**Background**

A company that fits out visitor centres wants a silver, life-size humanoid display robot. It stands on a plinth, greets guests and talks. It plays recorded routines or copies an operator. The company will build six a year in its own small machine shop, which also prints and paints plastic parts. The printer's chamber is 165 x 165 x 300 mm, and any mould has to be bought outside.

**Goals**

- Adult size: top of the head 1.65 to 2.05 m above the plinth.
- It stays in one place and gestures from the waist up. It turns its trunk 40° each way, bows 20°, and raises a hanging arm level within 1 s. Fingers move separately, and the jaw follows the voice.
- It holds 0.5 kg in either hand with the arm outstretched.
- Guests can touch it. A downward pull of 200 N on the palm of an outstretched arm must make the arm give way undamaged. A push of 300 N at the shoulder must not tip the figure.
- If supplies fail, an arm may sink at no more than 10°/s, and the trunk stays up.
- Build cost at most 120,000 euros each, with at most 15,000 euros of tooling for the whole series.

**Constraints**

- Indoor use.
- Base within 800 x 650 mm; at most 160 kg in all.
- The plinth gets four M12 sleeves, placed to the designer's drawing; screws may enter them by 30 mm.
- Available at the plinth's rear: 24 V DC, 34 W; oil ISO VG 32, 15 l/min at 5.5 MPa; air at 0.6 MPa; an RS-485 show bus; amplified audio and a video line. Any of them may be used.
- Supplies enter at the base's back edge. No line may lie on the floor around the figure.
- Joints and valves must be reachable with the figure on its plinth.

**Design reasoning**

**What one raised arm asks for**

I allow 6 kg for an arm, centred 0.3 m from the shoulder, and 0.5 kg in the palm at 0.675 m. Held level, that is 6 × 9.81 × 0.3 + 0.5 × 9.81 × 0.675 = 21 N m. Raising it through 90° in 1 s takes up to 21 × 1.57 = 33 W. The 24 V supply gives 34 W for everything, while the oil carries 5.5 MPa × 15 l/min = 1.4 kW. This settles the drive.

| Choice | Taken | Rejected, and why |
|---|---|---|
| Main joints | Oil | Electric: one arm uses the whole supply. Air: a shoulder drive of this size gives 0.6 × 14.3 = 8.6 N m |
| Shoulder, elbow | Vane actuator on the axis | Cylinder and lever: at the ends of the swing's 140° the lever works at cos 70° = 34% |
| Legs | Pivots locked by links | Driven legs: six more axes that no gesture needs |
| Base | Screwed to the plinth | Loose: 145 kg × 9.81 × 0.285 m = 405 N m, but the push makes 300 × 1.49 = 447 N m |
| Shells | Printed | Moulded: some thirty moulds for 15,000 euros, 500 each |

**Twelve vane actuators from two diameters**

A vane gives pressure × width × (bore² − hub²) / 8. Two cross-sections, 56 bore on a 29 hub and 38 on 20, in four widths cover the seven kinds of joint below. Each cross-section has one cap, one bearing and one washer for all its widths, which keeps set-ups and cost down at six figures a year.

| Axis | Load, N m | Theory at 5.5 MPa | Rated peak |
|---|---|---|---|
| Shoulder swing, lift (50 wide) | 21 | 79 | 67 |
| Elbow (26 wide) | 6 | 41 | 35 |
| Upper-arm twist (30 wide) | 6, elbow bent square | 22 | 18 |
| Forearm twist (14 wide) | 1 | 10 | 8 |
| Waist turn (50 wide) | inertia | 79 | 60 |
| Neck turn (14 wide) | inertia | 10 | 8 |

Oil also presses the shaft sideways: 5.5 × 50 × (56 + 29)/2 = 11.7 kN, or 5.8 kN on each needle bearing. The needles run directly on the shaft, so it is case-hardened and ground.

A barrier fills the part of the chamber that the vane doesn't sweep. Its flanks are the joint's stops, generally 2° beyond the working range. Each shaft ends in a hexagon with 0.1 play. The driven hub is drawn up by a screw, then pinched across a slit, so no play is left on the shaft when the joint reverses.

**Giving way to a guest**

There is no gearing to lock an arm. Two relief valves under each vane drive's servo valve open at 6 MPa. The shoulder then slips at 6 × 14.3 = 86 N m. With about 10 N m of seal friction added and the arm's own 21 N m already acting, a downward pull of (86 + 10 − 21)/0.675 = 111 N at the palm moves it if it points straight ahead. Swung 90° forward and lifted 90°, a straight arm lies along the swing axis, the lift axis stands upright and the elbow is on its stop: nothing slips, and the need is missed. The greeting comes close to this, and an operator can steer an arm into it, so the arm spacer needs a breakaway joint. The arm-twist shaft's 17 mm journal takes the arm's bending. When the arm slips at 111 N, it sees about 70 N m, or 70,000/482 = 145 MPa, in hardened steel.

The elbow shells are cut back in the crook to keep about 25 mm free for a finger at the stop.

**A waist that turns and bows**

A bought crossed-roller ring carries the trunk. The waist actuator has its own bearings, so an Oldham coupling passes it torque only; a rigid joint would set the two against each other.

Above the ring, two 32 mm cylinders tilt the trunk on a steel cross. Together they bend it, against each other they lean it. Bowed 25°, the upper body asks for at most 40 kg × 9.81 × 0.3 × sin 25° = 50 N m, plus 42 N m for two outstretched arms. The cylinders pull 3.1 kN each at their 4.5 MPa relief setting, on a lever that has shrunk to 22 mm: 137 N m. Check valves hold them when pressure fails.

**Neck, wrists, jaw and fingers**

Neck and wrists need two crossed axes in little room. Each has a bronze cross tilted by two 12 mm cylinders. A 4 kg head, nodded 30°, asks for about 2.6 N m against a 9 N m peak. The jaw is light and gets a 12 W electric servo, to be held to 6 W in its settings; the model still counts 12 W. At 12 W the figure would take 33.6 of its 34 W and leave next to nothing for the hand monitor named under the weak spots. The jaw's 0.1 kg, 0.1 m from the hinge, asks for 0.1 N m, or 0.4 W at 250°/s, before friction and starting.

Each finger has an air cylinder in the palm. It pulls 0.6 × 71.5 = 43 N on a pulley of 5.5 radius, 0.24 N m before friction. Crossed cords make the outer links follow, and an elastic cord opens the finger.

**Shells that fit the printer**

The torso is wider than the chamber, so all its shells but the belly's are split at 81 mm each side of the middle, which makes the centre pieces 162 wide for its 165, and at most 171 + 125 = 296 high for its 300. Segments join on 12 mm laps with a 0.15 mm bond line, then are filled and painted as one. Walls are mostly 3 mm; posts hold M4 inserts or screws.

**Materials and processes**

| Pieces | Material | Process |
|---|---|---|
| Floor plate | S235, 20 thick | plasma-cut, ducts milled underneath |
| Leg tubes | S235, 50 x 50 x 5 | sawn, reamed, lugs welded on |
| Pelvis frame, turntable, spine | 6061-T6 | milled |
| Actuator housings, barriers | 7075-T6 | milled; housing chambers fine-bored |
| Actuator caps | 7075-T6 | turned, then counterbored |
| Actuator shafts | 16MnCr5 | turned, milled, hardened, ground |
| Vanes, gimbal crosses, Oldham disc | phosphor bronze | milled |
| Vane seals | PTFE caps on nitrile | milled; laser-cut |
| Shoulder yokes, arm frames, elbow brackets | 7075-T6 | milled, broached, slit |
| Shells, palms, fingers | PA12 | nylon powder printing |

Bearings, cylinders, valves, sensors, hoses and screws are bought.

**Getting oil past the joints**

Twenty servo valves sit on four manifolds, two in the chest and one in each upper arm. Only two oil hoses, a harness and an air line then cross each shoulder to supply the arm, beside the hoses and sensor lead of the shoulder's own lift drive. Ducts 40 x 14 in the plate's underside lead everything from the back edge to the feet: oil up the right leg, electrics and air up the left. Most hoses are clamped on both sides of a moving joint that they cross, so their fittings take little bending.

**Assembly and service**

Actuators are closed and tried on the bench. The build then runs from plate and legs through waist, chest and head to the arms, with most hoses and harnesses last. The plate is screwed to the plinth from above and the shoes hide the screws. These four M12x50 enter the sleeves by 50 − 20 = 30 mm, all that is allowed, so overlong ones are ground back. Most shells go on at the end and come off with screws, leaving the mechanism in place.

**Check against the brief**

| Target | Verdict |
|---|---|
| Head 1.65 to 2.05 m | Met: 1.84 m |
| Turn 40°, bow 20° | Met: 45° and 25° |
| Arm level in 1 s | Met by calculation: with 2.6 MPa lost to load, seals and hoses, the valve passes 2.5 × √(2.9/7) = 1.6 l/min; 22.5 cm³ takes 0.84 s |
| Separate fingers, speaking jaw | Met in layout; timing to the voice to be tested |
| 0.5 kg in the hand | Arm joints met; finger grip to be tested |
| Guests can touch it | Missed where a hand can be caught between arm and thigh or arm and ribs, or fingers between ribs and hip: see the weak spots |
| Give way below 200 N | Missed with a straight arm along the swing axis; straight ahead it slips at 111 N downward by calculation; that wrist and hand stay undamaged is to be tested |
| 300 N push | Anchors prevent tipping: even without the weight's help each rear one takes 447/(2 × 0.306) = 730 N, little for an M12 screw; the ankle links, at up to about 5.5 kN each, to be tested |
| Sink at most 10°/s, trunk held | To be tested; I estimate 6°/s |
| Base 800 x 650 | Met: 710 x 586 with fittings |
| 160 kg | Not shown yet: 80 kg figure, a guess, and 65 kg plate and rail make 145 kg; the pieces' masses have to be added up, and the figure may reach 95 kg |
| 34 W | To be measured with the hand monitor; estimated without it at 1.15 A × 24 V = 27.6 W |
| Supplies at the rear, none on the floor | Met |
| Service on the plinth | Met in layout |
| Cost | Not costed: parts, work and tooling are still to be priced against 120,000 euros each and 15,000 for the series; printed shells and the shared actuator family serve it |

Weak spots that I accept: the arms have no brakes, so they sink slowly after a stop. Beyond the 6.4 W kept for a hand monitor, the electrical supply has no reserve, and the speed of the waist's sideways lean has almost none. Hands can reach thighs within the joints' ranges, so the controller has to keep them apart. I don't accept that alone where a guest's hand can be caught between them, or between a sinking upper arm and the ribs, where the shoulder lift's peak presses with 67/0.2 = 335 N: before release, a monitor separate from the controller, fed by those 6.4 W, must stop the drives early enough to leave 100 mm free, the gap that ISO 13854 gives for a hand. A stopped arm can still sink closer, pressing with at most 21/0.675 = 31 N at the palm and 21/0.2 = 105 N at the upper arm; the controller then drives it only away from thigh and ribs. The model doesn't have this monitor, and until it is designed the need is missed. To be worked out are the sensors that it reads, how far an arm runs on after a stop, how it holds the controller to driving an arm away, and where an arm may rest, as a hand that hangs straight down has at most about 30 mm to the thigh, and the upper arm above it about 20 mm to the ribs. Fingers can also be caught under the ribs' hem: at full lean its gap to the hip closes from about 45 mm to under 20, with 180/0.15 = 1,200 N at the lean's rated peak, and about twice that at the cylinders' relief setting. A flexible gaiter must close off this gap; it isn't in the model yet.

design.py (build123d, millimetres) builds the pieces and their assembly, and ends with product, the parts list, where each made piece names the folder of its shop programs. Its other words: bodies: what moves as one, the first standing still; joins: how the copies of a body hold; joints: a tree, each at 0 in the pose drawn; stops: copies that meet at the end of a range; loops: pins that close a linkage; couples: gears, screws, belts and cables; cables: drawn only; order: each copy with the way it comes from, and how far; show: about six seconds of the product at work; stands: false if it is held, hung or bolted down; mounted: what a wall, door or bench holds; yearly: how many are made in a year; spec: the ratings, loads, sizes and flows of such a product; drives: what moves each axis; tools: tool points with their payload. Part 1 of 6:

FILE: design.py
"""Life-size servo-hydraulic greeter figure. Left and right are the figure's own; it faces -Y."""

import math
from bisect import bisect
from collections import defaultdict, namedtuple
from contextlib import contextmanager
from functools import cache
from itertools import accumulate

from build123d import *


# ---------------------------------------------------------------- skeleton
PLATE_L, PLATE_W, PLATE_T = 710, 570, 20
ANCHOR_L = 50  # the plate's anchor screws; heights count from their tips in the building's plinth
STANCE_X, STANCE_Y, PELVIS_YAW = 10, -25, -3
HIP_X, THIGH, SHIN, KNEE_AHEAD, ANKLE_H = 122, 390, 370, 40, 150
TOE_OUT = {1: 3, -1: 39}  # 1 is the left side, -1 the right
WAIST_H = 224  # hip axis to waist cross
SHOULDER_X, SHOULDER_H, NECK_H = 245, 340, 400  # from the waist cross
UPPER_ARM, FOREARM, PALM = 325, 260, 90
PHALANGES = (40, 26, 21)
JAW_H = 115  # neck cross to jaw hinge

# Each axis: its range from the upright stance with hanging arms, speed in deg/s, rated and peak torque in N m
# A vane meets its barrier a little past each end of its range. The waist's peak holds upright, and falls to 135 fully bent.
# A range holds for its axis alone; the controller keeps hands off thighs, thumbs off fingers, and waist, neck and wrists out of the corners of their ranges
Rating = namedtuple("Rating", "low high speed rated peak")
AXES = {
    "waist turn": Rating(-45, 45, 60, 45, 60),
    "waist bend": Rating(-10, 25, 45, 120, 180),
    "waist lean": Rating(-15, 15, 45, 120, 180),
    "neck turn": Rating(-90, 90, 150, 6, 8),
    "neck tilt": Rating(-30, 30, 120, 6, 9),
    "neck nod": Rating(-30, 30, 120, 6, 9),
    "jaw": Rating(0, 20, 250, 0.5, 1),
    "shoulder swing": Rating(-30, 110, 120, 45, 67),
    "shoulder lift": Rating(0, 110, 120, 45, 67),
    "arm twist": Rating(-50, 50, 150, 12, 18),
    "elbow": Rating(0, 92, 180, 24, 35),
    "forearm twist": Rating(-90, 90, 200, 5, 8),
    "wrist flex": Rating(-45, 45, 200, 8, 13),
    "wrist bend": Rating(-35, 35, 200, 7, 10),
    "finger": Rating(0, 80, 200, 0.1, 0.15),
    "thumb": Rating(0, 80, 200, 0.07, 0.11),
}

OVERTRAVEL = 2  # from the end of a vane's range to its stop
STOPS = {name: (rating.low - OVERTRAVEL, rating.high + OVERTRAVEL) for name, rating in AXES.items()}
STOPS["shoulder lift"] = (AXES["shoulder lift"].low, STOPS["shoulder lift"][1])  # a hanging arm lies on its stop, clear of the ribs

POSE = {"waist turn": 33, "waist bend": 0, "waist lean": -4, "neck turn": 2, "neck tilt": 5, "neck nod": 0, "jaw": 8}
ARM_POSE = {
    1: {"shoulder swing": 6, "shoulder lift": 2, "arm twist": 32, "elbow": 15, "forearm twist": 0, "wrist flex": 0, "wrist bend": -8},
    -1: {"shoulder swing": 94, "shoulder lift": 108, "arm twist": -8, "elbow": 68, "forearm twist": 0, "wrist flex": 20, "wrist bend": 2},
}
FINGER_POSE = {
    1: {"thumb": 8, "index": 68, "middle": 70, "ring": 72, "little": 28},
    -1: {"thumb": 76, "index": 46, "middle": 52, "ring": 56, "little": 62},
}
SIDES = {1: "left", -1: "right"}

THIGH_PITCH, SHIN_PITCH = (math.degrees(math.asin(KNEE_AHEAD / length)) for length in (THIGH, SHIN))
LEG = math.sqrt(THIGH**2 - KNEE_AHEAD**2) + math.sqrt(SHIN**2 - KNEE_AHEAD**2)

plinth = Pos(Z=ANCHOR_L - PLATE_T)  # its top, on which the plate lies
pelvis = plinth * Pos(STANCE_X, STANCE_Y, PLATE_T + ANKLE_H + LEG) * Rot(Z=PELVIS_YAW)
waist = pelvis * Pos(Z=WAIST_H) * Rot(Z=POSE["waist turn"])
waist_cross = waist * Rot(X=POSE["waist bend"])
trunk = waist_cross * Rot(Y=POSE["waist lean"])
neck = trunk * Pos(Z=NECK_H) * Rot(Z=POSE["neck turn"])
neck_cross = neck * Rot(Y=POSE["neck tilt"])
head = neck_cross * Rot(X=POSE["neck nod"])
jaw = head * Pos(Z=JAW_H) * Rot(X=POSE["jaw"]) * Pos(Z=-JAW_H)

Leg = namedtuple("Leg", "hip thigh shin foot")
Arm = namedtuple("Arm", "yoke shoulder upper fore twist cross hand")


def leg_frames(s):
    hip = pelvis * Pos(X=s * HIP_X) * Rot(Z=s * TOE_OUT[s])
    thigh = hip * Rot(X=-THIGH_PITCH)
    return Leg(hip, thigh, thigh * Pos(Z=-THIGH) * Rot(X=THIGH_PITCH + SHIN_PITCH), hip * Pos(Z=-LEG - ANKLE_H))


def arm_frames(s):
    angle = ARM_POSE[s]
    yoke = trunk * Pos(s * SHOULDER_X, 0, SHOULDER_H) * Rot(X=-angle["shoulder swing"])
    shoulder = yoke * Rot(Y=-s * angle["shoulder lift"])
    upper = shoulder * Rot(Z=s * angle["arm twist"])
    fore = upper * Pos(Z=-UPPER_ARM) * Rot(X=-angle["elbow"])
    twist = fore * Rot(Z=s * angle["forearm twist"])
    cross = twist * Pos(Z=-FOREARM) * Rot(Y=s * angle["wrist flex"])
    return Arm(yoke, shoulder, upper, fore, twist, cross, cross * Rot(X=-angle["wrist bend"]))


legs = {s: leg_frames(s) for s in SIDES}
arms = {s: arm_frames(s) for s in SIDES}

# ---------------------------------------------------------------- modelling helpers
X, Y, Z = Vector(1, 0, 0), Vector(0, 1, 0), Vector(0, 0, 1)
FAR = 600
LOW, HIGH = (Align.CENTER, Align.CENTER, Align.MIN), (Align.CENTER, Align.CENTER, Align.MAX)


def block(x0, x1, y0, y1, z0, z1):
    return Solid.make_box(x1 - x0, y1 - y0, z1 - z0, Plane(origin=(x0, y0, z0)))


def rod(d, start, way, length):
    return Solid.make_cylinder(d / 2, length, Plane(origin=start, z_dir=way))


def prism(points, plane, start, end, curved=False):
    """An outline in the plane, drawn out from start to end along the plane's normal."""
    corners = [plane.from_local_coords((u, v, start)) for u, v in points]
    rim = Wire([Edge.make_spline(corners), Edge.make_line(corners[-1], corners[0])]) if curved else Wire.make_polygon(corners)
    return Solid.extrude(Face(rim), plane.z_dir * (end - start))


def both_sides(half):
    """An outline from its half at positive u."""
    return [*half, *((-u, v) for u, v in reversed(half) if u)]


def oval(u, z, length, width, slant, bearing, grown=0):
    """An oval that runs outward from the limb's middle; bearing 0 is the front, 90 the left."""
    rim = Wire.make_ellipse(length / 2 + grown, width / 2 + grown)
    return Solid.extrude(Face(rim), (0, 0, 200)).moved(Rot(Z=bearing) * Pos(u, -10, z) * Rot(X=90) * Rot(Z=slant))


def section(z, half, front, back, n, mid, count, relief):
    """A closed curve at height z. n: 2 is an ellipse, 3 full; mid: where it is widest."""
    points = []
    for k in range(count):
        turn = 2 * math.pi * k / count
        turn += 0.6 * math.sin(turn) if relief else 0
        across, along = math.sin(turn), math.cos(turn)
        reach = (abs(across) ** n + abs(along) ** n) ** (-1 / n)
        x, y = half * reach * across, mid + (back - mid if along > 0 else mid - front) * reach * along
        if relief and along < 0:
            y -= sum(high * math.exp(-(((x - side * u) / wide) ** 2) - ((z - v) / tall) ** 2) for u, v, wide, tall, high in relief for side in ((1, -1) if u else (1,)))
        points.append((x, y, z))
    return Wire([Edge.make_spline(points, periodic=True, parameters=list(range(count + 1)))])


def even(rows, count):
    """Rows at even steps, on curves through the given ones that never overshoot them."""
    steps = [math.hypot(b[0] - a[0], max(abs(v - u) for u, v in zip(a[1:4], b[1:4]))) for a, b in zip(rows, rows[1:])]
    rates = [[(v - u) / h for u, v in zip(a, b)] for a, b, h in zip(rows, rows[1:], steps)]
    slopes = [rates[0], *([2 * p * q / (p + q) if p * q > 0 else 0 for p, q in zip(a, b)] for a, b in zip(rates, rates[1:])), rates[-1]]
    run, out = [0, *accumulate(steps)], []
    for i in range(count):
        k = min(bisect(run, s := i * run[-1] / (count - 1)) - 1, len(steps) - 1)
        t, h = (s - run[k]) / steps[k], steps[k]
        out.append([(1 + 2 * t) * (1 - t) ** 2 * a + t * (1 - t) ** 2 * h * p + t * t * (3 - 2 * t) * b + t * t * (t - 1) * h * q for a, b, p, q in zip(rows[k], rows[k + 1], slopes[k], slopes[k + 1])])
    return out


def inset(rows, wall):
    """The rows of the surface that lies a wall further in."""
    out = []
    for k, (z, half, front, back, *rest) in enumerate(rows):
        a, b = rows[max(k - 1, 0)], rows[min(k + 1, len(rows) - 1)]
        leans = [math.atan2(sign * (b[i] - a[i]), b[0] - a[0]) for i, sign in ((1, 1), (2, -1), (3, 1))]
        rise = wall * math.sin(sum(leans) / 3)
        side, fore, aft = ((wall - rise * math.sin(lean)) / math.cos(lean) for lean in leans)
        out.append((z + rise, half - side, front + fore, back - aft, *rest))
    return out


@cache
def body(rows, wall=0, relief=(), levels=12, count=20):
    """A smooth solid through rising rows (z, half width, front, back, n, mid), or what lies a wall inside it."""
    rows = even([(*r, (r[2] + r[3]) / 2)[:6] for r in rows], levels)
    return Solid.make_loft([section(*r, count, relief) for r in (inset(rows, wall) if wall else rows)])


def segment(whole, room, *laps):
    """The part of a large shell that lies in the room and fits the printer, with the laps by which it is bonded to its neighbours."""
    with BuildPart() as part:
        add(whole)
        add(room, mode=Mode.INTERSECT)
        for tongue in laps:
            add(tongue)
    return part.part


def mirrored(part):
    with BuildPart() as other:
        add(part)
        mirror(about=Plane.YZ, mode=Mode.REPLACE)
    return other.part


# ---------------------------------------------------------------- holes
PITCH = {3: 0.5, 4: 0.7, 5: 0.8, 6: 1, 8: 1.25, 10: 1.5, 12: 1.75}
CLEARANCE = {3: 3.4, 4: 4.5, 5: 5.5, 6: 6.6, 8: 9, 10: 11, 12: 13.5}
CAP_HEAD = {3: 5.5, 4: 7, 5: 8.5, 6: 10, 8: 13, 10: 16}  # ISO 4762
SUNK_HEAD = 2.24  # ISO 10642, times the thread
LEAD_IN, DRILL_POINT = 0.3, 0.3
EDGE_BREAK = 0.5  # on cut edges that a hand meets

# kind: drill, ream or tap; head: a countersink's diameter, a counterbore's diameter and depth, or SHARP on a reamed hole without a lead-in
Bore = namedtuple("Bore", "kind at way d depth through head pitch", defaults=[0])
SHARP = False


def tapped(at, way, m, depth, through=False, pitch=None):
    return Bore("tap", Vector(at), Vector(way), m, depth, through, None, pitch or PITCH[m])


def reamed(at, way, d, depth, through=True):
    return Bore("ream", Vector(at), Vector(way), d, depth, through, None)


def drilled(at, way, d, depth, through=True):
    return Bore("drill", Vector(at), Vector(way), d, depth, through, None)


def cleared(at, way, m, depth, head=None):
    """A through hole for a screw; head is "sunk", or the depth of a counterbore."""
    head = round(SUNK_HEAD * m + 0.1, 1) if head == "sunk" else head and (CAP_HEAD[m] + 0.5, head)
    return Bore("drill", Vector(at), Vector(way), CLEARANCE[m], depth, True, head)


def core_hole(hole):
    """The drill's diameter and the depth to which it is full."""
    if hole.kind != "tap":
        return hole.d, hole.depth
    return round(hole.d - hole.pitch + 0.01, 1), hole.depth + (0 if hole.through else 2 * hole.pitch)


def cut_holes(holes):
    """Cuts a list of holes into the part in hand."""
    tools = []
    for hole in holes:
        r, (core, deep) = hole.d / 2, core_hole(hole)
        mouth = [(r, -0.5)]
        if isinstance(hole.head, tuple):
            mouth = [(hole.head[0] / 2, -0.5), (hole.head[0] / 2, hole.head[1]), (r, hole.head[1])]
        elif hole.head:
            mouth = [(hole.head / 2, -0.5), (hole.head / 2, 0), (r, hole.head / 2 - r)]
        elif hole.kind == "ream" and hole.head is not SHARP:
            mouth = [(r + LEAD_IN, -0.5), (r + LEAD_IN, 0), (r, LEAD_IN)]
        step = [(r, hole.depth), (core / 2, hole.depth)] if hole.kind == "tap" else []
        floor = [(r, deep + 0.01), (0, deep + 0.01)] if hole.through else [*step, (core / 2, deep), (0, deep + DRILL_POINT * core)]
        plane = Plane(origin=hole.at, z_dir=hole.way)
        outline = Wire.make_polygon([plane.from_local_coords((u, 0, v)) for u, v in [(0, -0.5), *mouth, *floor]])
        tools.append(Solid.revolve(Face(outline), 360, Axis(hole.at, hole.way)))
    add(tools, mode=Mode.SUBTRACT)


def circle_of(count, d, first=0):
    return [(d / 2 * math.cos(a), d / 2 * math.sin(a)) for a in (math.radians(first + 360 * k / count) for k in range(count))]


def corners(x, y):
    return [(sx * x, sy * y) for sx in (-1, 1) for sy in (-1, 1)]


def frame(origin, z, y):
    return Plane(origin=origin, x_dir=Vector(y).cross(Vector(z)), z_dir=z).location


def hexagon(af, place, length):
    """A hexagon prism along Z of the place, with its corners on Y."""
    return prism(circle_of(6, af / math.cos(math.pi / 6), 90), Plane(place), 0, length)


def turned(profile):
    """A part turned about Z from its half section (radius, z)."""
    with BuildPart() as part:
        with BuildSketch(Plane.XZ):
            with BuildLine():
                Polyline(*profile, close=True)
            make_face()
        revolve(axis=Axis.Z)
    return part.part


def ring(bore, od, low, high):
    return turned([(bore / 2, low), (od / 2, low), (od / 2, high), (bore / 2, high)])


def lead_in(d, z, length):
    """The 30 degree lead-in of a bore (d > 0) or a spigot (d < 0) on the Z axis: its mouth is at z, and it runs a length up or down."""
    edge = [(abs(d) / 2, z), (abs(d / 2 + abs(length) * math.tan(math.radians(30))), z), (abs(d) / 2, z + length)]
    return turned(edge)


# ---------------------------------------------------------------- shells
# A segment butts on its neighbour and laps under it. The laps are bonded with epoxy; then the shell is filled and painted as one.
WALL, SEAM, SUNK = 3, 0.3, 3.5  # wall and half the gap between two shells
POST_D, INSERT_D, INSERT_L, POST_FLOOR = 12, 5, 8, 6  # posts for M4 screws and heat-set inserts
LAP, LAP_T, LAP_ROOT, LAP_MARGIN, BOND_LINE = 12, 2, 8, 3, 0.15  # a lap's width, thickness and root; how far it stays from the shell's edges
FRONT, REAR = block(-FAR, FAR, -FAR, -SEAM, -FAR, FAR), block(-FAR, FAR, SEAM, FAR, -FAR, FAR)
INNER, OUTER = block(-FAR, -SEAM, -FAR, FAR, -FAR, FAR), block(SEAM, FAR, -FAR, FAR, -FAR, FAR)

# Rows: z, half width, front, back, fullness[, widest line]
SHOE = ((-6, 55, -204, 70, 2.7, -105), (22, 55, -204, 70, 2.7, -105), (40, 51, -194, 70, 2.7, -90), (54, 47, -158, 69, 2.7, -55), (76, 43, -112, 67, 2.8, -20), (116, 37, -66, 62, 3.2, 0))
SOLE_H, SHOE_H = 22, 108
SHOE_TRIM = ((50, 0), (53, 14), (53, SOLE_H), (50, SOLE_H), (46, 44), (45, 82), (40, 112))  # the shoe's sides end in a land beside the heel
INSTEP = ((-21, -128), (21, -128), (24, -50), (-24, -50))
LACE_SLOTS, SHOE_SLOTS, SHOE_SLOT, DETAIL_D = ((-9, -92), (9, -92)), ((-31, -98), (31, -98)), (8, 44), 1.2
SHIN_SHELL = ((-382, 41, -56, 50, 2.6), (-325, 46, -59, 54, 2.6), (-260, 54, -64, 55, 2.5), (-180, 63, -69, 60, 2.4), (-110, 67, -71, 65, 2.3), (-60, 65, -70, 65, 2.3), (-28, 62, -66, 62, 2.3))
SHIN_TOP = ((-90, -40), (-48, -42), (-22, -52), (5, -56), (35, -48), (100, -42))
SHIN_FOOT, ANKLE_GUARD_Z, ANKLE_LAP_Y = ((-90, -374), (-38, -372), (-26, -346), (4, -320), (40, -310), (100, -308)), -338, -32
SHIN_VENTS = tuple((-22, z, 36, 11, 35, 90) for z in (-112, -140, -168))
THIGH_SHELL = ((-366, 52, -62, 54, 2.4), (-325, 64, -72, 72, 2.4), (-260, 76, -84, 92, 2.3), (-180, 82, -92, 100, 2.3), (-110, 76, -86, 92, 2.3), (-34, 58, -68, 72, 2.3))
THIGH_TOP = ((-110, -112), (-62, -92), (-40, -80), (-35, -46), (35, -46), (40, -80), (110, -80))
THIGH_PANEL_SEAM, THIGH_LAP_TOP = ((0, -184), (12, -172), (43, -76), (43, 0)), -92  # the panel sits in a vee that is open at the top
THIGH_FOOT = ((-100, -353), (-48, -353), (-22, -346), (5, -343), (35, -349), (100, -348))
THIGH_PANEL = ((-172, 8, -90, -70, 2), (-135, 20, -97, -55, 2.2), (-90, 30, -96, -42, 2.5), (-36, 33, -90, -36, 2.8))
THIGH_DIMPLE = (0, -137, 7, 7, 0, 0)  # near the panel's point
THIGH_VENTS = tuple((-14, z, 40, 11, 35, 90) for z in (-160, -182, -204))
KNEE_SHELL = ((-46, 54, -63, 50, 2.4), (-20, 60, -69, 50, 2.4), (10, 61, -69, 50, 2.4), (40, 56, -62, 50, 2.4))
KNEE_OUTLINE = ((38, -36), (48, -20), (50, 32))
PELVIS_SHELL = ((-125, 14, -26, 26, 2.2), (-114, 32, -54, 56, 2.3), (-90, 52, -72, 82, 2.4), (-40, 88, -90, 112, 2.5), (30, 124, -102, 124, 2.5), (95, 128, -104, 118, 2.4), (135, 112, -99, 112, 2.2), (180, 99, -92, 106, 2.1))
PELVIS_TOP, PELVIS_PARTING, HIP_POD_X = 171, 3, 107
HIP_POD = ((-5, 44, -74, 74, 2.4), (40, 53, -90, 90, 2.6), (84, 56, -88, 88, 2.6), (110, 45, -72, 72, 2.4), (124, 26, -42, 42, 2.2), (127, 10, -16, 16, 2))
HIP_RIDGE, HIP_RIDGE_X = ((8, 18, -92, -56, 2), (35, 16, -97, -65, 2), (65, 12, -97, -73, 2), (95, 4, -86, -76, 2)), 104  # over each hip rod
LEG_OPENING = ((30, -140), (44, -80), (62, -22), (84, 12), (112, 24), (140, 56), (190, 62), (190, -140))
PELVIS_RIM = ((0, -108), (22, -96), (40, -40), (80, 73), (80, 81), (83, 81), (88, 96), (68, 96), (10, -44), (0, -50))  # its flank steps square across the side seam
PELVIS_BELT = (-62, 62, 75, 78)
PELVIS_VENTS = tuple((s * 50, z, 52, 14, 0, 0) for s in SIDES for z in (106, 136))
ABDOMEN = ((-56, 100, -93, 93, 2.1), (0, 95, -101, 85, 2.1), (50, 76, -108, 40, 2.1), (88, 50, -108, -10, 2.1), (106, 24, -96, -46, 2), (110, 9, -82, -62, 2))
ABDOMEN_FOOT = -50
RIBS = ((-86, 141, -98, 112, 2.4, 0), (-40, 153, -108, 116, 2.5, 0), (46, 146, -120, 108, 2.5, 0), (116, 154, -130, 108, 2.6, 0), (202, 174, -130, 114, 2.7, 0), (300, 192, -137, 120, 2.7, 0))
RIB_ARCH = ((128, -95), (116, -55), (100, 0), (74, 76), (42, 124), (0, 142))
RIB_HEM = ((-160, -72), (-80, -71), (-45, -58), (0, -50), (50, -33), (160, -25))
RIB_VENTS = tuple((s * 8, z, 78, 13, s * 27, s * 52) for s in SIDES for z in (140, 116, 92))
CHEST = ((170, 166, -146, 112, 2.7, 0), (202, 174, -154, 114, 2.7, 0), (255, 187, -159, 119, 2.7, 0), (305, 195, -143, 120, 2.7, 0), (345, 194, -116, 110, 2.8, 0), (374, 189, -84, 88, 3, 0), (388, 182, -56, 62, 3.2, 0), (393, 170, -30, 36, 3.2, 0))
PECTORAL, PECTORAL_Y, PECTORAL_DROP = ((0, 290), (38, 213), (118, 234), (157, 316), (178, 345), (240, 345), (240, 560)), -155, 0.6
BACK_SEAM, SKIRT_SEAM, ARCH_SEAM, SIDE_SEAM, NAPE_SEAM = 202, 46, 72, 81, 140  # where the segments meet
MIDDLE, FLANK = block(-SIDE_SEAM, SIDE_SEAM, -FAR, FAR, -FAR, FAR), block(SIDE_SEAM, FAR, -FAR, FAR, -FAR, FAR)
SIDE_LAP_Z = {"pelvis": (24, 168), "ribs": (99, 196), "loin": (-18, 199)}  # where the laps at the side seams begin and end
SKIRT_LAP_X, PELVIS_LAP_Y = 100, (-52, 66)  # where the skirt's lap ends, and the roots of the pelvis's front and rear laps
HIP_TIP_Z = 9  # a hip shell's point is cut square
ARCH_LIP = 14
CHEST_VENTS = tuple((s * x, z, 44, 15, 90, 0) for s in SIDES for x, z in ((36, 312), (61, 317)))
COLLARBONE = ((88, -97, 358, 5), (120, -89, 357, 16), (150, -76, 356, 22), (179, -52, 355, 25))  # x, y, z and diameter along it
ARMHOLE, ARMHOLE_X = ((-12, 226), (34, 262), (62, 312), (52, 360), (0, 382), (-58, 360), (-84, 312), (-62, 266), (-12, 226)), 135
SHOULDER_ROOM_D, SHOULDER_ROOM_X = 128, 176
COLLAR_D, COLLAR_Z, NECKLINE = 150, (352, 404), ((-140, 388), (-62, 388), (-10, 404), (140, 404))
THROAT_RIB_W, THROAT_RIBS = 46, ((-84, 385), (-91, 375), (-99, 365))  # front, height
HEAD_SHELL = ((-22, 50, -50, 50, 2, 0), (0, 55, -55, 55, 2, 0), (26, 55, -58, 57, 2.1, 0), (38, 55, -78, 57, 2, 0), (54, 56, -90, 58, 1.9, 0), (85, 62, -93, 62, 2.1, -4), (120, 70, -93, 78, 2.4, -6), (155, 76, -92, 95, 2.5, -4), (195, 77, -95, 101, 2.5, 0), (235, 71, -88, 93, 2.4, 0), (265, 52, -64, 70, 2.2, 0), (282, 24, -30, 36, 2, 0), (285, 9, -11, 14, 2, 0))
HEAD_LEVELS, HEAD_PARTING, NECK_FOOT = 24, 12, -16
# Relief of the face: x, z, width, height, rise
FEATURES = (
    (0, 114, 10, 9, 19), (0, 130, 8, 13, 15), (0, 152, 7, 16, 6), (14, 111, 7, 7, 7),  # nose
    (30, 172, 24, 7, 4), (31, 155, 17, 10, -10),  # brows, eye sockets
    (46, 133, 17, 11, 7), (44, 98, 13, 18, -3),  # cheeks
    (0, 91, 24, 6, 7), (9, 75, 12, 6, 9), (0, 62, 20, 5, -4), (0, 47, 18, 9, 6),  # lips, chin
)
HAIR = ((92, 60, -60, 68, 2.2, 0), (125, 75, -80, 90, 2.4, 0), (160, 81, -95, 102, 2.5, 0), (200, 82, -102, 107, 2.6, 0), (234, 80, -102, 100, 2.6, 0), (250, 72, -88, 90, 2.4, 0), (272, 54, -64, 72, 2.2, 0), (288, 25, -30, 37, 2, 0), (291, 9, -11, 14, 2, 0))
HAIRLINE = ((-140, 214), (-62, 214), (-40, 196), (-24, 150), (8, 148), (40, 104), (140, 100))
FORELOCK = ((0, 205), (22, 215), (22, 230))
HAIR_GROOVES, HAIR_BAND_Z, GROOVE_W, GROOVE_D = (-54, -33, -11, 11, 33, 54), 234, 4, 2.5
TEMPLE_X, TEMPLE_GROOVES = 66, ((-22, 220), (-10, 198), (0, 176))  # strands on each side of the head: y, z where they begin
TEMPLE_GROOVE_L, TEMPLE_SLANT, BAND_GROOVES = 70, -20, (-54, -33, 33, 54)
JAW_LINE = ((24, 21), (64, 55), (64, 58), (24, 24))
EYE_X, EYE_Y, EYE_Z, EYE_D, EYE_OPENING = 31, -64, 155, 26, (27, 12)
LENS_X, LENS_Z, LENS_D = 30, 187, 7
CAMERA_D, CAMERA_L, LENS_Y = 12, 26, -82
SMILE = ((0, 85), (14, 86), (33, 92), (32, 76), (28, 62), (28, 13))
JAW_W, JAW_BACK = 54, -60
JAW_OUTLINE = ((0, 81), (11, 83), (21, 80), (JAW_W / 2, 68), (JAW_W / 2, 0))
CUFF = ((-294, 69, -66, 75, 2.3), (-225, 70, -68, 72, 2.3), (-170, 68, -64, 75, 2.3), (-66, 56, -53, 70, 2.3))
CUFF_TOP = ((-100, -74), (-43, -74), (-43, -166), (-36, -176), (30, -178), (37, -156), (100, -150))
# In the crook of the elbow both shells are cut back, so that 25 stay free for a finger when the joint is at its stop
CUFF_FOOT = ((-100, -228), (-62, -244), (-38, -270), (20, -279), (100, -288))
BICEPS = ((-290, 26, -72, -30, 2.2), (-250, 30, -79, -30, 2.2), (-205, 22, -76, -40, 2.2), (-168, 6, -63, -50, 2))
FOREARM_SHELL = ((-226, 44, -43, 44, 2.2), (-194, 45, -46, 43, 2.2), (-150, 55, -52, 56, 2.2), (-100, 60, -57, 66, 2.2), (-34, 58, -58, 64, 2.2))
FOREARM_TOP = ((-100, -122), (-58, -92), (-10, -54), (30, -46), (100, -42))
FOREARM_FOOT = -218
FOREARM_RIDGE = ((-228, 22, -49, -15, 2.4), (-190, 20, -53, -20, 2.3), (-140, 5, -52, -42, 2))
FOREARM_VENTS = tuple((0, z, 32, 8, 0, s * 66) for s in SIDES for z in (-122, -137))

# Where a trim runs through a wall at a slant, its edge is taken back to a land of about 1. Points along each such edge on the left side
EDGE_BACK = 2.5
KNEE_EDGE = ((47, -46, -24), (48, -45, -10), (49, -45, 8), (50, -42, 20), (50, -32, 35))
GROIN_EDGE = ((54, -68, -48), (48, -59, -68), (44, -50, -80), (41, -33, -94), (39, -12, -102), (39, 6, -103))
SEAT_EDGE = ((54, 89, -48), (49, 78, -65), (44, 63, -80), (41, 45, -92), (39, 25, -100), (39, 0, -103))
PECTORAL_EDGES = ((116, -100, 196), (137, -89, 235), (158, -76, 271)), ((156, -78, 269), (166, -66, 275))
RIB_EDGES = ((128, -108, 225), (143, -102, 254), (158, -96, 282)), ((155, -98, 278), (165, -90, 287), (176, -77, 294))

TUBE = 50  # thigh and shin members
SHIN_POSTS, THIGH_POSTS = (-125, -205), (-195, -275)
KNEE_PEG, KNEE_POST = (-10, -28), (10, -28)  # the knee cap has a peg in front of the locking link, and a screw beside it
PELVIS_POSTS, WING_W = ((-72, 68), (72, 68)), 68
CHEST_POSTS = tuple((s * x, z) for s in SIDES for x, z in ((60, 330), (128, 292)))
RIB_POSTS = tuple((s * 108, z) for s in SIDES for z in (154, 105))
BACKBONE_Y, BACKBONE_T, STANDOFF_L = 44, 12, 100  # the shoulder plate's front face, and the standoffs on it
FACE_POSTS, SKULL_POSTS = ((-52, 136), (52, 136), (-52, 190), (52, 190)), ((-32, 186), (32, 186))
CARRIER_Y, CARRIER_T = -12, 5  # the head plate's front face
CUFF_POSTS, ARM_FRAME_T = ((-31, -216), (31, -268)), 24
FOREARM_POSTS, STAY_T = ((40, -64), (40, -86)), 12
SHOE_POSTS, HEEL_W, FOOT_T = ((-17, 64), (17, 64)), 66, 20
HEEL_FRONT, HEEL_FLANGE = 44, 2  # the heel's sides end in flanges inside the shoe
CHIN_SCREWS, PILOT_D = ((-8, 62), (8, 62)), 2.3  # for thread-forming screws
ABDOMEN_SCREWS, TAB_T = ((-32, -42), (32, -42)), 5


def beyond(edge, plane, way):
    """All that lies above (1) or below (-1) a trim line."""
    return prism([*edge, (edge[-1][0], way * FAR), (edge[0][0], way * FAR)], plane, -FAR / 2, FAR / 2)


def skin(rows, vents=(), pods=(), **grid):
    """The outside of a shell and the room in it, with its sunk ovals and its raised pods."""
    outside, room = body(rows, **grid), body(rows, WALL, **grid)
    if vents:
        outside = outside.cut(*(oval(*vent) for vent in vents)).fuse(body(rows, SUNK, **grid))
        room = room.cut(*(oval(*vent, WALL) for vent in vents)).fuse(body(rows, SUNK + WALL, **grid))
    for pod, place in pods:
        outside, room = outside.fuse(body(pod).moved(place)), room.fuse(body(pod, WALL).moved(place))
    return outside, room


def hollow(room, seats, way, screwed=False):
    """Takes the room out of the shell in hand, and leaves a post on each seat: bored for a screw, or for an insert."""
    add(room.cut(*(rod(POST_D, seat, way, FAR) for seat in seats)), mode=Mode.SUBTRACT)
    if screwed:
        add([rod(4.5, Vector(seat) - way, way, POST_FLOOR + 2).fuse(rod(8.5, Vector(seat) + way * POST_FLOOR, way, FAR)) for seat in seats], mode=Mode.SUBTRACT)
    else:
        add([rod(INSERT_D, Vector(seat) - way, way, INSERT_L + 4) for seat in seats], mode=Mode.SUBTRACT)


def blunt(*edges):
    """Takes these edges of the shell in hand back to a land, on both sides of the figure."""
    for points in edges:
        for s in SIDES:
            path = Edge.make_spline([(s * x, y, z) for x, y, z in points])
            add(Solid.sweep(Face(Wire.make_circle(EDGE_BACK, Plane(path @ 0, z_dir=path % 0))), path), mode=Mode.SUBTRACT)


def astride(seam):
    """The rooms of a lap and of its root at a flat seam; the plane's normal points into the lap's own segment."""
    return [block(-FAR, FAR, -FAR, FAR, low, high).moved(seam.location) for low, high in ((-LAP, 0), (0, LAP_ROOT))]


def lap(rows, rooms, region, pods=(), **grid):
    """A tongue that grows out of a segment's wall and lies a bond line under its neighbour's, as far as the region goes."""

    def within(wall):
        return [body(rows, wall, **grid), *(body(pod, wall).moved(place) for pod, place in pods)]

    with BuildPart() as tongue:
        for room, wall in zip(rooms, (WALL + BOND_LINE, WALL / 2)):
            add([solid & room & region for solid in within(wall)])
        add(within(WALL + BOND_LINE + LAP_T), mode=Mode.SUBTRACT)
    return tongue.part


def side_lap(rows, region, **more):
    return lap(rows, astride(Plane.YZ.offset(SIDE_SEAM)), region, **more)


def half_space(rear, low=-FAR, high=FAR, parting=0):
    """The room of a front or a rear shell's laps."""
    return block(-FAR, FAR, *((parting + LAP_MARGIN, FAR) if rear else (-FAR, parting - LAP_MARGIN)), low, high)


def clear_of(vents):
    return [oval(*vent, WALL + 1) for vent in vents]


@cache
def shoe_skin():
    with BuildPart() as shoe:
        add(body(SHOE))
        add(body(SHOE, -2) & block(-FAR, FAR, -FAR, FAR, -1, SOLE_H))
        slots = [Solid.extrude(Face(Wire.make_ellipse(SHOE_SLOT[0] / 2, SHOE_SLOT[1] / 2)), (0, 0, FAR)).moved(Pos(x, y, SOLE_H + 10)) for x, y in SHOE_SLOTS]
        add([slot.cut(body(SHOE, DETAIL_D)) for slot in slots], mode=Mode.SUBTRACT)
        laces = [Solid.extrude(Face(Wire.make_ellipse(4, 20)), (0, 0, FAR)).moved(Pos(x, y)) for x, y in LACE_SLOTS]
        add(body(SHOE, -4) & prism(INSTEP, Plane.XY, SOLE_H + 10, FAR).cut(*laces))
        add(block(-FAR, FAR, -FAR, FAR, 0.3, SHOE_H), mode=Mode.INTERSECT)
    return shoe.part


@cache
def make_shoe():
    """Slides on from the front; the heel closes it."""
    with BuildPart() as shoe:
        add(shoe_skin())
        add(block(-HEEL_W / 2 - SEAM, HEEL_W / 2 + SEAM, 0, FAR, -FAR, FAR), mode=Mode.SUBTRACT)
        hollow(body(SHOE, WALL), [(x, -TUBE / 2, z) for x, z in SHOE_POSTS], -Y)
        add(prism([*SHOE_TRIM, (FAR, FAR), (FAR, -FAR)], Plane.YZ, -FAR, FAR), mode=Mode.SUBTRACT)
    return shoe.part


@cache
def make_heel():
    half = HEEL_W / 2 - SEAM
    room = body(SHOE, WALL) & block(HEEL_FLANGE - half, half - HEEL_FLANGE, 0, FAR, -FAR, FAR)
    with BuildPart() as heel:
        add(shoe_skin())
        add(block(-half, half, TUBE / 2, FAR, -FAR, FAR), mode=Mode.INTERSECT)
        hollow(room.fuse(block(-FAR, FAR, -FAR, HEEL_FRONT, -FAR, FAR)), [(x, TUBE / 2, z) for x, z in SHOE_POSTS], Y, screwed=True)
    return heel.part


@cache
def shin_skin():
    outside, room = skin(SHIN_SHELL, SHIN_VENTS)
    return outside.cut(beyond(SHIN_TOP, Plane.YZ, 1), beyond(SHIN_FOOT, Plane.YZ, -1)), room


@cache
def thigh_skin():
    outside, room = skin(THIGH_SHELL, THIGH_VENTS, [(THIGH_PANEL, Pos())])
    outside = outside.cut(oval(*THIGH_DIMPLE).cut(body(THIGH_PANEL, DETAIL_D), block(-FAR, FAR, THIGH_PANEL[0][3], FAR, -FAR, FAR)))
    return outside.cut(beyond(THIGH_TOP, Plane.XZ, 1), block(-FAR, FAR, 0, FAR, THIGH_TOP[-1][1], FAR), beyond(THIGH_FOOT, Plane.YZ, -1)), room


def thigh_panel_room(grown=0):
    with BuildPart() as room:
        with BuildSketch(Plane.XZ):
            Polygon(*both_sides(THIGH_PANEL_SEAM), align=None)
            if grown:
                offset(amount=grown, kind=Kind.INTERSECTION)
        extrude(amount=FAR, dir=-Y)
    return room.part


@cache
def leg_shell(limb, posts, rear):
    outside, room = limb()
    way = Y if rear else -Y
    with BuildPart() as shell:
        add(outside)
        add((REAR if rear else FRONT).moved(Pos(Y=14)), mode=Mode.INTERSECT)
        hollow(room, [way * TUBE / 2 + Z * z for z in posts], way, screwed=rear)
    return shell.part


@cache
def make_left_shin_front():
    return segment(leg_shell(shin_skin, SHIN_POSTS, rear=False), block(-FAR, FAR, -FAR, FAR, ANKLE_GUARD_Z, FAR))


@cache
def make_ankle_guard():
    tongue = lap(SHIN_SHELL, astride(Plane((0, 0, ANKLE_GUARD_Z), z_dir=-Z)), block(-FAR, FAR, -FAR, ANKLE_LAP_Y, -FAR, FAR))
    return segment(leg_shell(shin_skin, SHIN_POSTS, rear=False), block(-FAR, FAR, -FAR, FAR, -FAR, ANKLE_GUARD_Z), tongue)


@cache
def make_left_shin_rear():
    return leg_shell(shin_skin, SHIN_POSTS, rear=True)


@cache
def make_left_thigh_front():
    return segment(leg_shell(thigh_skin, THIGH_POSTS, rear=False), block(-FAR, FAR, -FAR, FAR, -FAR, FAR).cut(thigh_panel_room()))


@cache
def make_thigh_panel():
    panel = thigh_panel_room()
    region = half_space(False, high=THIGH_LAP_TOP).cut(rod(POST_D + 2, (0, 0, THIGH_POSTS[0]), -Y, FAR))
    tongue = lap(THIGH_SHELL, (thigh_panel_room(LAP) - panel, panel - thigh_panel_room(-LAP_ROOT)), region)
    return segment(leg_shell(thigh_skin, THIGH_POSTS, rear=False), panel, tongue)


@cache
def make_left_thigh_rear():
    return leg_shell(thigh_skin, THIGH_POSTS, rear=True)


def make_right_shin_front():
    return mirrored(make_left_shin_front())


def make_right_shin_rear():
    return mirrored(make_left_shin_rear())


def make_right_thigh_front():
    return mirrored(make_left_thigh_front())


def make_right_thigh_rear():
    return mirrored(make_left_thigh_rear())


@cache
def make_knee_cap():
    peg, post = ((x, -TUBE / 2, z) for x, z in (KNEE_PEG, KNEE_POST))
    with BuildPart() as cap:
        add(body(KNEE_SHELL))
        add(prism(both_sides(KNEE_OUTLINE), Plane.XZ, 10, FAR), mode=Mode.INTERSECT)
        hollow(body(KNEE_SHELL, WALL).cut(rod(POST_D, peg, -Y, FAR)), [post], -Y)
        add(rod(CLEARANCE[4] - 0.5, peg, Y, 4))
        blunt(KNEE_EDGE)
    return cap.part


@cache
def pelvis_skin():
    outside, room = skin(PELVIS_SHELL, PELVIS_VENTS, [(HIP_POD, Pos(X=s * HIP_POD_X)) for s in SIDES], levels=16)
    trim = prism(both_sides(PELVIS_RIM), Plane.XZ, 10, FAR).fuse(block(*PELVIS_BELT[:2], -FAR, -10, *PELVIS_BELT[2:]))
    outside = outside.fuse(body(PELVIS_SHELL, -3, levels=16) & trim).fuse(*(body(HIP_RIDGE).moved(Pos(X=s * HIP_RIDGE_X)) for s in SIDES))
    openings = [prism([(s * x, z) for x, z in LEG_OPENING], Plane.XZ, -FAR, FAR) for s in SIDES]
    return outside.cut(*openings, block(-FAR, FAR, -FAR, FAR, PELVIS_TOP, FAR)), room


@cache
def pelvis_shell(rear):
    outside, room = pelvis_skin()
    way = Y if rear else -Y
    with BuildPart() as shell:
        add(outside)
        add((REAR if rear else FRONT).moved(Pos(Y=PELVIS_PARTING)), mode=Mode.INTERSECT)
        hollow(room, [way * WING_W / 2 + (x, 0, z) for x, z in PELVIS_POSTS], way, screwed=rear)
        blunt(SEAT_EDGE if rear else GROIN_EDGE)
    return shell.part


def make_pelvis_front():
    return segment(pelvis_shell(False), MIDDLE)


def pelvis_flank(rear):
    region = half_space(rear, *SIDE_LAP_Z["pelvis"], PELVIS_LAP_Y[rear]).cut(*clear_of(PELVIS_VENTS), *(rod(POST_D + 2, (x, -FAR / 2, z), Y, FAR) for x, z in PELVIS_POSTS))
    return segment(pelvis_shell(rear), block(SIDE_SEAM, FAR, -FAR, FAR, HIP_TIP_Z, FAR), side_lap(PELVIS_SHELL, region, pods=[(HIP_POD, Pos(X=HIP_POD_X))], levels=16))


@cache
def make_left_hip_shell():
    return pelvis_flank(rear=False)


def make_seat_shell():
    return segment(pelvis_shell(True), MIDDLE)


@cache
def make_left_seat_shell():
    return pelvis_flank(rear=True)


def make_right_hip_shell():
    return mirrored(make_left_hip_shell())


def make_right_seat_shell():
    return mirrored(make_left_seat_shell())


def make_abdomen():
    tab = block(-44, 44, -FAR, -34, ABDOMEN_FOOT - 1, ABDOMEN_FOOT + TAB_T)
    with BuildPart() as abdomen:
        add(body(ABDOMEN))
        add(prism(((-FAR, ABDOMEN_FOOT), (-5, ABDOMEN_FOOT), (-15, 0), (-52, 60), (-66, 130), (-FAR, 130)), Plane.YZ, -FAR, FAR), mode=Mode.INTERSECT)
        add(body(ABDOMEN, WALL).cut(tab), mode=Mode.SUBTRACT)
        add([rod(4.5, (x, y, ABDOMEN_FOOT - 1), Z, TAB_T + 2) for x, y in ABDOMEN_SCREWS], mode=Mode.SUBTRACT)
    return abdomen.part


def pectoral(lift=0):
    """All that lies above the bevelled lower edge of the chest plate."""
    start = -200
    rim = [(x, start, z + lift + (PECTORAL_Y - start) * PECTORAL_DROP) for x, z in both_sides(PECTORAL)]
    return Solid.extrude(Face(Wire.make_polygon(rim)), Vector(0, 1, -PECTORAL_DROP) * (20 - start))


def armholes():
    rim = Edge.make_spline([(ARMHOLE_X, y, z) for y, z in ARMHOLE])
    left = Solid.extrude(Face(Wire([rim])), X * FAR).fuse(rod(SHOULDER_ROOM_D, (SHOULDER_ROOM_X, 0, SHOULDER_H), X, FAR))
    return [left, left.mirror(Plane.YZ)]


@cache
def chest_skin():
    outside, room = skin(CHEST, CHEST_VENTS, levels=16, count=28)
    low, high = COLLAR_Z
    ribs = [block(-THROAT_RIB_W / 2, THROAT_RIB_W / 2, y, 0, z - 3, z + 3) for y, z in THROAT_RIBS]
    outside = outside.fuse(rod(COLLAR_D, (0, 0, low), Z, high - low + 1).cut(beyond(NECKLINE, Plane.YZ, 1)), *ribs)
    collarbone = Solid.make_loft([Wire.make_circle(d / 2, Plane(origin=at, z_dir=X)) for *at, d in COLLARBONE])
    outside = outside.fuse(collarbone, collarbone.mirror(Plane.YZ))
    return outside.cut(rod(COLLAR_D - 2 * WALL, (0, 0, low - 10), Z, FAR), *armholes()), room


@cache
def rib_skin():
    outside, room = skin(RIBS, RIB_VENTS, count=28)
    return outside.cut(beyond(RIB_HEM, Plane.YZ, -1), *armholes()), room


@cache
def chest_shell():
    outside, room = chest_skin()
    with BuildPart() as chest:
        add(outside)
        add(pectoral() & FRONT, mode=Mode.INTERSECT)
        hollow((room & pectoral(2 * WALL)).fuse(body(RIBS, 10, count=28)), [(x, BACKBONE_Y - STANDOFF_L, z) for x, z in CHEST_POSTS], -Y)
        blunt(*PECTORAL_EDGES)
    return chest.part


@cache
def rib_shell():
    outside, room = rib_skin()
    with BuildPart() as ribs:
        add(outside)
        add(FRONT, mode=Mode.INTERSECT)
        add([pectoral(-1), prism(both_sides(RIB_ARCH), Plane.XZ, 0, FAR, curved=True)], mode=Mode.SUBTRACT)
        lip = prism(both_sides([(x + WALL * bool(x), z + WALL * (z > 50)) for x, z in RIB_ARCH]), Plane.XZ, 0, FAR, curved=True)
        hollow(room.cut(lip).fuse(body(RIBS, ARCH_LIP, count=28)), [(x, BACKBONE_Y - STANDOFF_L, z) for x, z in RIB_POSTS], -Y)
        blunt(*RIB_EDGES)
    return ribs.part


@cache
def upper_back_shell():
    outside, room = chest_skin()
    with BuildPart() as back:
        add(outside)
        add(block(-FAR, FAR, SEAM, FAR, BACK_SEAM + SEAM, FAR), mode=Mode.INTERSECT)
        hollow(room, [(x, BACKBONE_Y + BACKBONE_T, z) for x, z in CHEST_POSTS], Y, screwed=True)
    return back.part


@cache
def lower_back_shell():
    outside, room = rib_skin()
    with BuildPart() as back:
        add(outside)
        add(block(-FAR, FAR, SEAM, FAR, -FAR, BACK_SEAM - SEAM), mode=Mode.INTERSECT)
        hollow(room, [(x, BACKBONE_Y + BACKBONE_T, z) for x, z in RIB_POSTS], Y, screwed=True)
    return back.part


def make_chest():
    return segment(chest_shell(), MIDDLE)


def chest_lap(region):
    return side_lap(CHEST, region.cut(rod(COLLAR_D + 2, (0, 0, COLLAR_Z[0]), Z, FAR), *clear_of(CHEST_VENTS)), levels=16, count=28)


@cache
def make_left_pectoral():
    return segment(chest_shell(), FLANK, chest_lap(half_space(False, BACK_SEAM) & pectoral(2 * WALL + LAP_MARGIN)))


def make_sternum():
    return segment(rib_shell(), block(-SIDE_SEAM, SIDE_SEAM, -FAR, FAR, ARCH_SEAM, FAR))


@cache
def make_left_ribs():
    beside = side_lap(RIBS, half_space(False, *SIDE_LAP_Z["ribs"]).cut(*clear_of(RIB_VENTS)), count=28)
    below = lap(RIBS, astride(Plane.XY.offset(SKIRT_SEAM)), block(SKIRT_LAP_X, FAR, -FAR, -LAP_MARGIN, -FAR, FAR), count=28)
    room = block(0, FAR, -FAR, FAR, SKIRT_SEAM, FAR).cut(block(0, SIDE_SEAM, -FAR, FAR, ARCH_SEAM, FAR))
    return segment(rib_shell(), room, beside, below)


@cache
def make_left_skirt():
    return segment(rib_shell(), block(SIDE_SEAM, FAR, -FAR, FAR, -FAR, SKIRT_SEAM))


def make_upper_back():
    return segment(upper_back_shell(), MIDDLE)


@cache
def make_left_shoulder_blade():
    return segment(upper_back_shell(), FLANK, chest_lap(half_space(True, BACK_SEAM + LAP_MARGIN)))


def make_lower_back():
    return segment(lower_back_shell(), MIDDLE)


@cache
def make_left_loin():
    return segment(lower_back_shell(), FLANK, side_lap(RIBS, half_space(True, *SIDE_LAP_Z["loin"]), count=28))


def make_right_pectoral():
    return mirrored(make_left_pectoral())


def make_right_ribs():
    return mirrored(make_left_ribs())

def make_right_skirt():
    return mirrored(make_left_skirt())


def make_right_shoulder_blade():
    return mirrored(make_left_shoulder_blade())


def make_right_loin():
    return mirrored(make_left_loin())


def head_body(wall=0):
    """The head with its face; the room inside leaves nose, lips and chin solid."""
    relief = tuple(f for f in FEATURES if not wall or f[4] < 0)
    return body(HEAD_SHELL, wall, relief, levels=56, count=56)


def hair_region(lift=0):
    return beyond([(y - lift, z - lift) for y, z in HAIRLINE], Plane.YZ, 1).fuse(prism([(x, z - lift) for x, z in both_sides(FORELOCK)], Plane.XZ, 70, 130))


def make_face_shell():
    eyes = [Vector(s * EYE_X, EYE_Y, EYE_Z) for s in SIDES]
    lenses = [Vector(s * LENS_X, LENS_Y, LENS_Z) for s in SIDES]
    seats = [(x, CARRIER_Y, z) for x, z in FACE_POSTS]
    with BuildPart() as face:
        add(head_body())
        add(block(-FAR, FAR, -FAR, HEAD_PARTING - SEAM, NECK_FOOT, FAR), mode=Mode.INTERSECT)
        add(hair_region(2 * SEAM).cut(*(rod(POST_D + 2, seat, -Y, 40) for seat in seats)), mode=Mode.SUBTRACT)
        sockets = [rod(EYE_D + 5, eye, -Y, FAR) for eye in eyes] + [rod(CAMERA_D + 5, lens + Y * 12, -Y, FAR) for lens in lenses]
        hollow(head_body(WALL).cut(*sockets), seats, -Y)
        add([Solid.make_sphere(EYE_D / 2 + 0.1, Plane(origin=eye, z_dir=Y)) for eye in eyes], mode=Mode.SUBTRACT)
        add([oval(eye.X, eye.Z, *EYE_OPENING, 0, 0).moved(Pos(Y=EYE_Y + 8)) for eye in eyes], mode=Mode.SUBTRACT)
        add([rod(CAMERA_D + 0.2, lens, Y, 13).fuse(rod(LENS_D, lens + Y, -Y, 30)) for lens in lenses], mode=Mode.SUBTRACT)
        add(prism(both_sides(SMILE), Plane.XZ, 20, FAR), mode=Mode.SUBTRACT)
        under = body(HEAD_SHELL, DETAIL_D, levels=HEAD_LEVELS)
        add([prism([(s * x, z) for x, z in JAW_LINE], Plane.XZ, 0, FAR).cut(under) for s in SIDES], mode=Mode.SUBTRACT)
    return face.part


@cache
def skull_shell():
    grooves = [block(x - GROOVE_W / 2, x + GROOVE_W / 2, -FAR, FAR, 236, FAR).fuse(block(x - GROOVE_W / 2, x + GROOVE_W / 2, 20, FAR, 130, 240)) for x in HAIR_GROOVES]
    grooves.append(block(-FAR, FAR, -FAR, 0, HAIR_BAND_Z - GROOVE_W / 2, HAIR_BAND_Z + GROOVE_W / 2 + 0.5))
    grooves += [block(x - GROOVE_W / 4, x + GROOVE_W / 4, -FAR, -40, 200, HAIR_BAND_Z - GROOVE_W) for x in BAND_GROOVES]
    grooves += [block(*sorted((s * TEMPLE_X, s * FAR)), 0, TEMPLE_GROOVE_L, 0, GROOVE_W).moved(Pos(0, y, z) * Rot(X=TEMPLE_SLANT)) for s in SIDES for y, z in TEMPLE_GROOVES]
    with BuildPart() as cap:
        add(body(HAIR, levels=16))
        add(grooves, mode=Mode.SUBTRACT)
        add(body(HAIR, GROOVE_D, levels=16))
        add(hair_region(), mode=Mode.INTERSECT)
        add(body(HEAD_SHELL, levels=HEAD_LEVELS) & block(-FAR, FAR, HEAD_PARTING + SEAM, FAR, NECK_FOOT, 152))
        hollow(body(HEAD_SHELL, WALL, levels=HEAD_LEVELS), [(x, CARRIER_Y + CARRIER_T, z) for x, z in SKULL_POSTS], Y, screwed=True)
    return cap.part


def make_skull_cap():
    return segment(skull_shell(), block(-FAR, FAR, -FAR, FAR, NAPE_SEAM, FAR))


def make_nape():
    tongue = lap(HEAD_SHELL, astride(Plane((0, 0, NAPE_SEAM), z_dir=-Z)), half_space(True, parting=HEAD_PARTING), levels=HEAD_LEVELS)
    return segment(skull_shell(), block(-FAR, FAR, -FAR, FAR, -FAR, NAPE_SEAM), tongue)


def make_jaw():
    with BuildPart() as chin:
        add(head_body())
        add(prism(both_sides(JAW_OUTLINE), Plane.XZ, -JAW_BACK, FAR), mode=Mode.INTERSECT)
        add([rod(PILOT_D, (x, JAW_BACK + 1, z), -Y, 10) for x, z in CHIN_SCREWS], mode=Mode.SUBTRACT)
    return chin.part


@cache
def cuff_skin():
    outside, room = skin(CUFF, pods=[(BICEPS, Pos())])
    return outside.cut(beyond(CUFF_TOP, Plane.YZ, 1), beyond(CUFF_FOOT, Plane.YZ, -1)), room


@cache
def forearm_skin():
    outside, room = skin(FOREARM_SHELL, FOREARM_VENTS, [(FOREARM_RIDGE, Pos())])
    return outside.cut(beyond(FOREARM_TOP, Plane.YZ, 1), block(-FAR, FAR, -FAR, FAR, -FAR, FOREARM_FOOT)), room


def arm_shell(limb, posts, frame_t, outer):
    outside, room = limb
    way = X if outer else -X
    with BuildPart() as shell:
        add(outside)
        add(OUTER if outer else INNER, mode=Mode.INTERSECT)
        hollow(room, [way * frame_t / 2 + (0, y, z) for y, z in posts], way, screwed=outer)
    return shell.part


@cache
def make_left_cuff_inner():
    return arm_shell(cuff_skin(), CUFF_POSTS, ARM_FRAME_T, outer=False)


@cache
def make_left_cuff_outer():
    return arm_shell(cuff_skin(), CUFF_POSTS, ARM_FRAME_T, outer=True)


@cache
def make_left_forearm_inner():
    return arm_shell(forearm_skin(), FOREARM_POSTS, STAY_T, outer=False)


@cache
def make_left_forearm_outer():
    return arm_shell(forearm_skin(), FOREARM_POSTS, STAY_T, outer=True)


def make_right_cuff_inner():
    return mirrored(make_left_cuff_inner())


def make_right_cuff_outer():
    return mirrored(make_left_cuff_outer())


def make_right_forearm_inner():
    return mirrored(make_left_forearm_inner())


def make_right_forearm_outer():
    return mirrored(make_left_forearm_outer())


# ---------------------------------------------------------------- hands
HAND = ((-88, 16, -44, 44, 3.5), (-55, 19, -43, 43, 3.5), (-30, 18.5, -39, 39, 3.3), (-16, 17, -35, 35, 3.2))
COVER_T, COVER_Z, PALM_Z = 2, (-81, -24), (-82, -22)
PALM_CREASES, WRIST_NOTCH = ((-71, -67), (-62, -57), (-52, -49)), ((-14, -20), (-2, -42), (10, -20))
FINGER_W, FINGER_T, TONGUE_W, FINGER_PIN_D, KNUCKLE_GAP = 17, 14, 7.6, 3, 8
FINGER_Y = {"index": -31.5, "middle": -10.5, "ring": 10.5, "little": 31.5}
THUMB_AT, THUMB_SPLAY, THUMB_OPPOSED = (-12, -53, -42), 10, 30
PULLEY_R, LANE_Y, CORD_D, CORD_HOLE, KNOT_D, STOP_PLAY = 5.5, 3.1, 0.6, 1.4, 2.8, 0.1  # the braided cords and their pulleys on the tongues
TENDON_X, COUPLING_X, ELASTIC_X, CHANNEL_D, TIE = -5, 4.5, 4, 2, (-0.9, -6.2)  # where each cord leaves a knuckle; x, z where it is tied through a tongue
THUMB_CHANNEL = Vector(0, 0, -28.5), Vector(0, -35, -28.5), Vector(-6, -42, -24.5)  # start, bend and mouth
TENDON_PULL = round(math.radians(PULLEY_R), 4)  # a plunger's travel for a degree of curl
AIR_X, AIR_Y = -4, {"thumb": 0, "index": -28, "middle": -13, "ring": 13, "little": 28}  # the fingers' cylinders
AIR_D, AIR_L, AIR_TOP, BAY_FLOOR, BAY_W = 12, 28, -32, -6.5, 69
SHELF_T, THUMB_SINK = 6.5, 2  # the shelf that carries the knuckles and stops the straight fingers, and how deep the thumb's cylinder lies in it
ENTRY, ENTRY_D, ENTRY_AIR_X, ENTRY_LEAD_X = (8.5, 23), 8, 9.7, 5.8  # the hole by which air tubes and sensor lead enter the palm
AIR_Z = {name: PALM_Z[0] + SHELF_T - THUMB_SINK if name == "thumb" else AIR_TOP - AIR_L for name in AIR_Y}  # each barrel's lower end; the thumb's pulls from the wrist's side
HAND_SCREWS = tuple((x, y) for x in (-8, 8) for y in (-13.5, 13.5))
COVER_SCREWS, COVER_SEAT = ((-19.5, -71), (19.5, -71)), 13


def finger_root(s, name):
    """A finger's first pin in the hand: the finger runs down -Z and curls toward -X."""
    flip = Rot(Z=0 if s > 0 else 180)
    if name != "thumb":
        return Pos(0, FINGER_Y[name], -PALM) * flip
    x, y, z = THUMB_AT
    return Pos(s * x, y, z) * Rot(X=-THUMB_SPLAY) * Rot(Z=-s * THUMB_OPPOSED) * flip


def knuckle(root=KNUCKLE_GAP + 2):
    """Two cheeks; the spring pin along Y grips in them."""
    half, r = FINGER_W / 2, FINGER_T / 2
    cheeks = block(-r, r, -half, half, 0, root).fuse(rod(FINGER_T, (0, -half, 0), Y, FINGER_W))
    return cheeks.cut(block(-FAR, FAR, -TONGUE_W / 2 - 0.3, TONGUE_W / 2 + 0.3, -FAR, KNUCKLE_GAP), rod(FINGER_PIN_D, (0, -half - 1, 0), Y, FINGER_W + 2))


def crossing(length):
    """Where a coupling cord enters a link, from the back of its pulley, and leaves it for the front of the next."""
    x = (length / 2 - KNUCKLE_GAP) * math.tan(math.asin(2 * PULLEY_R / length))
    return Vector(x, LANE_Y, -KNUCKLE_GAP), Vector(-x, 0, KNUCKLE_GAP - length)
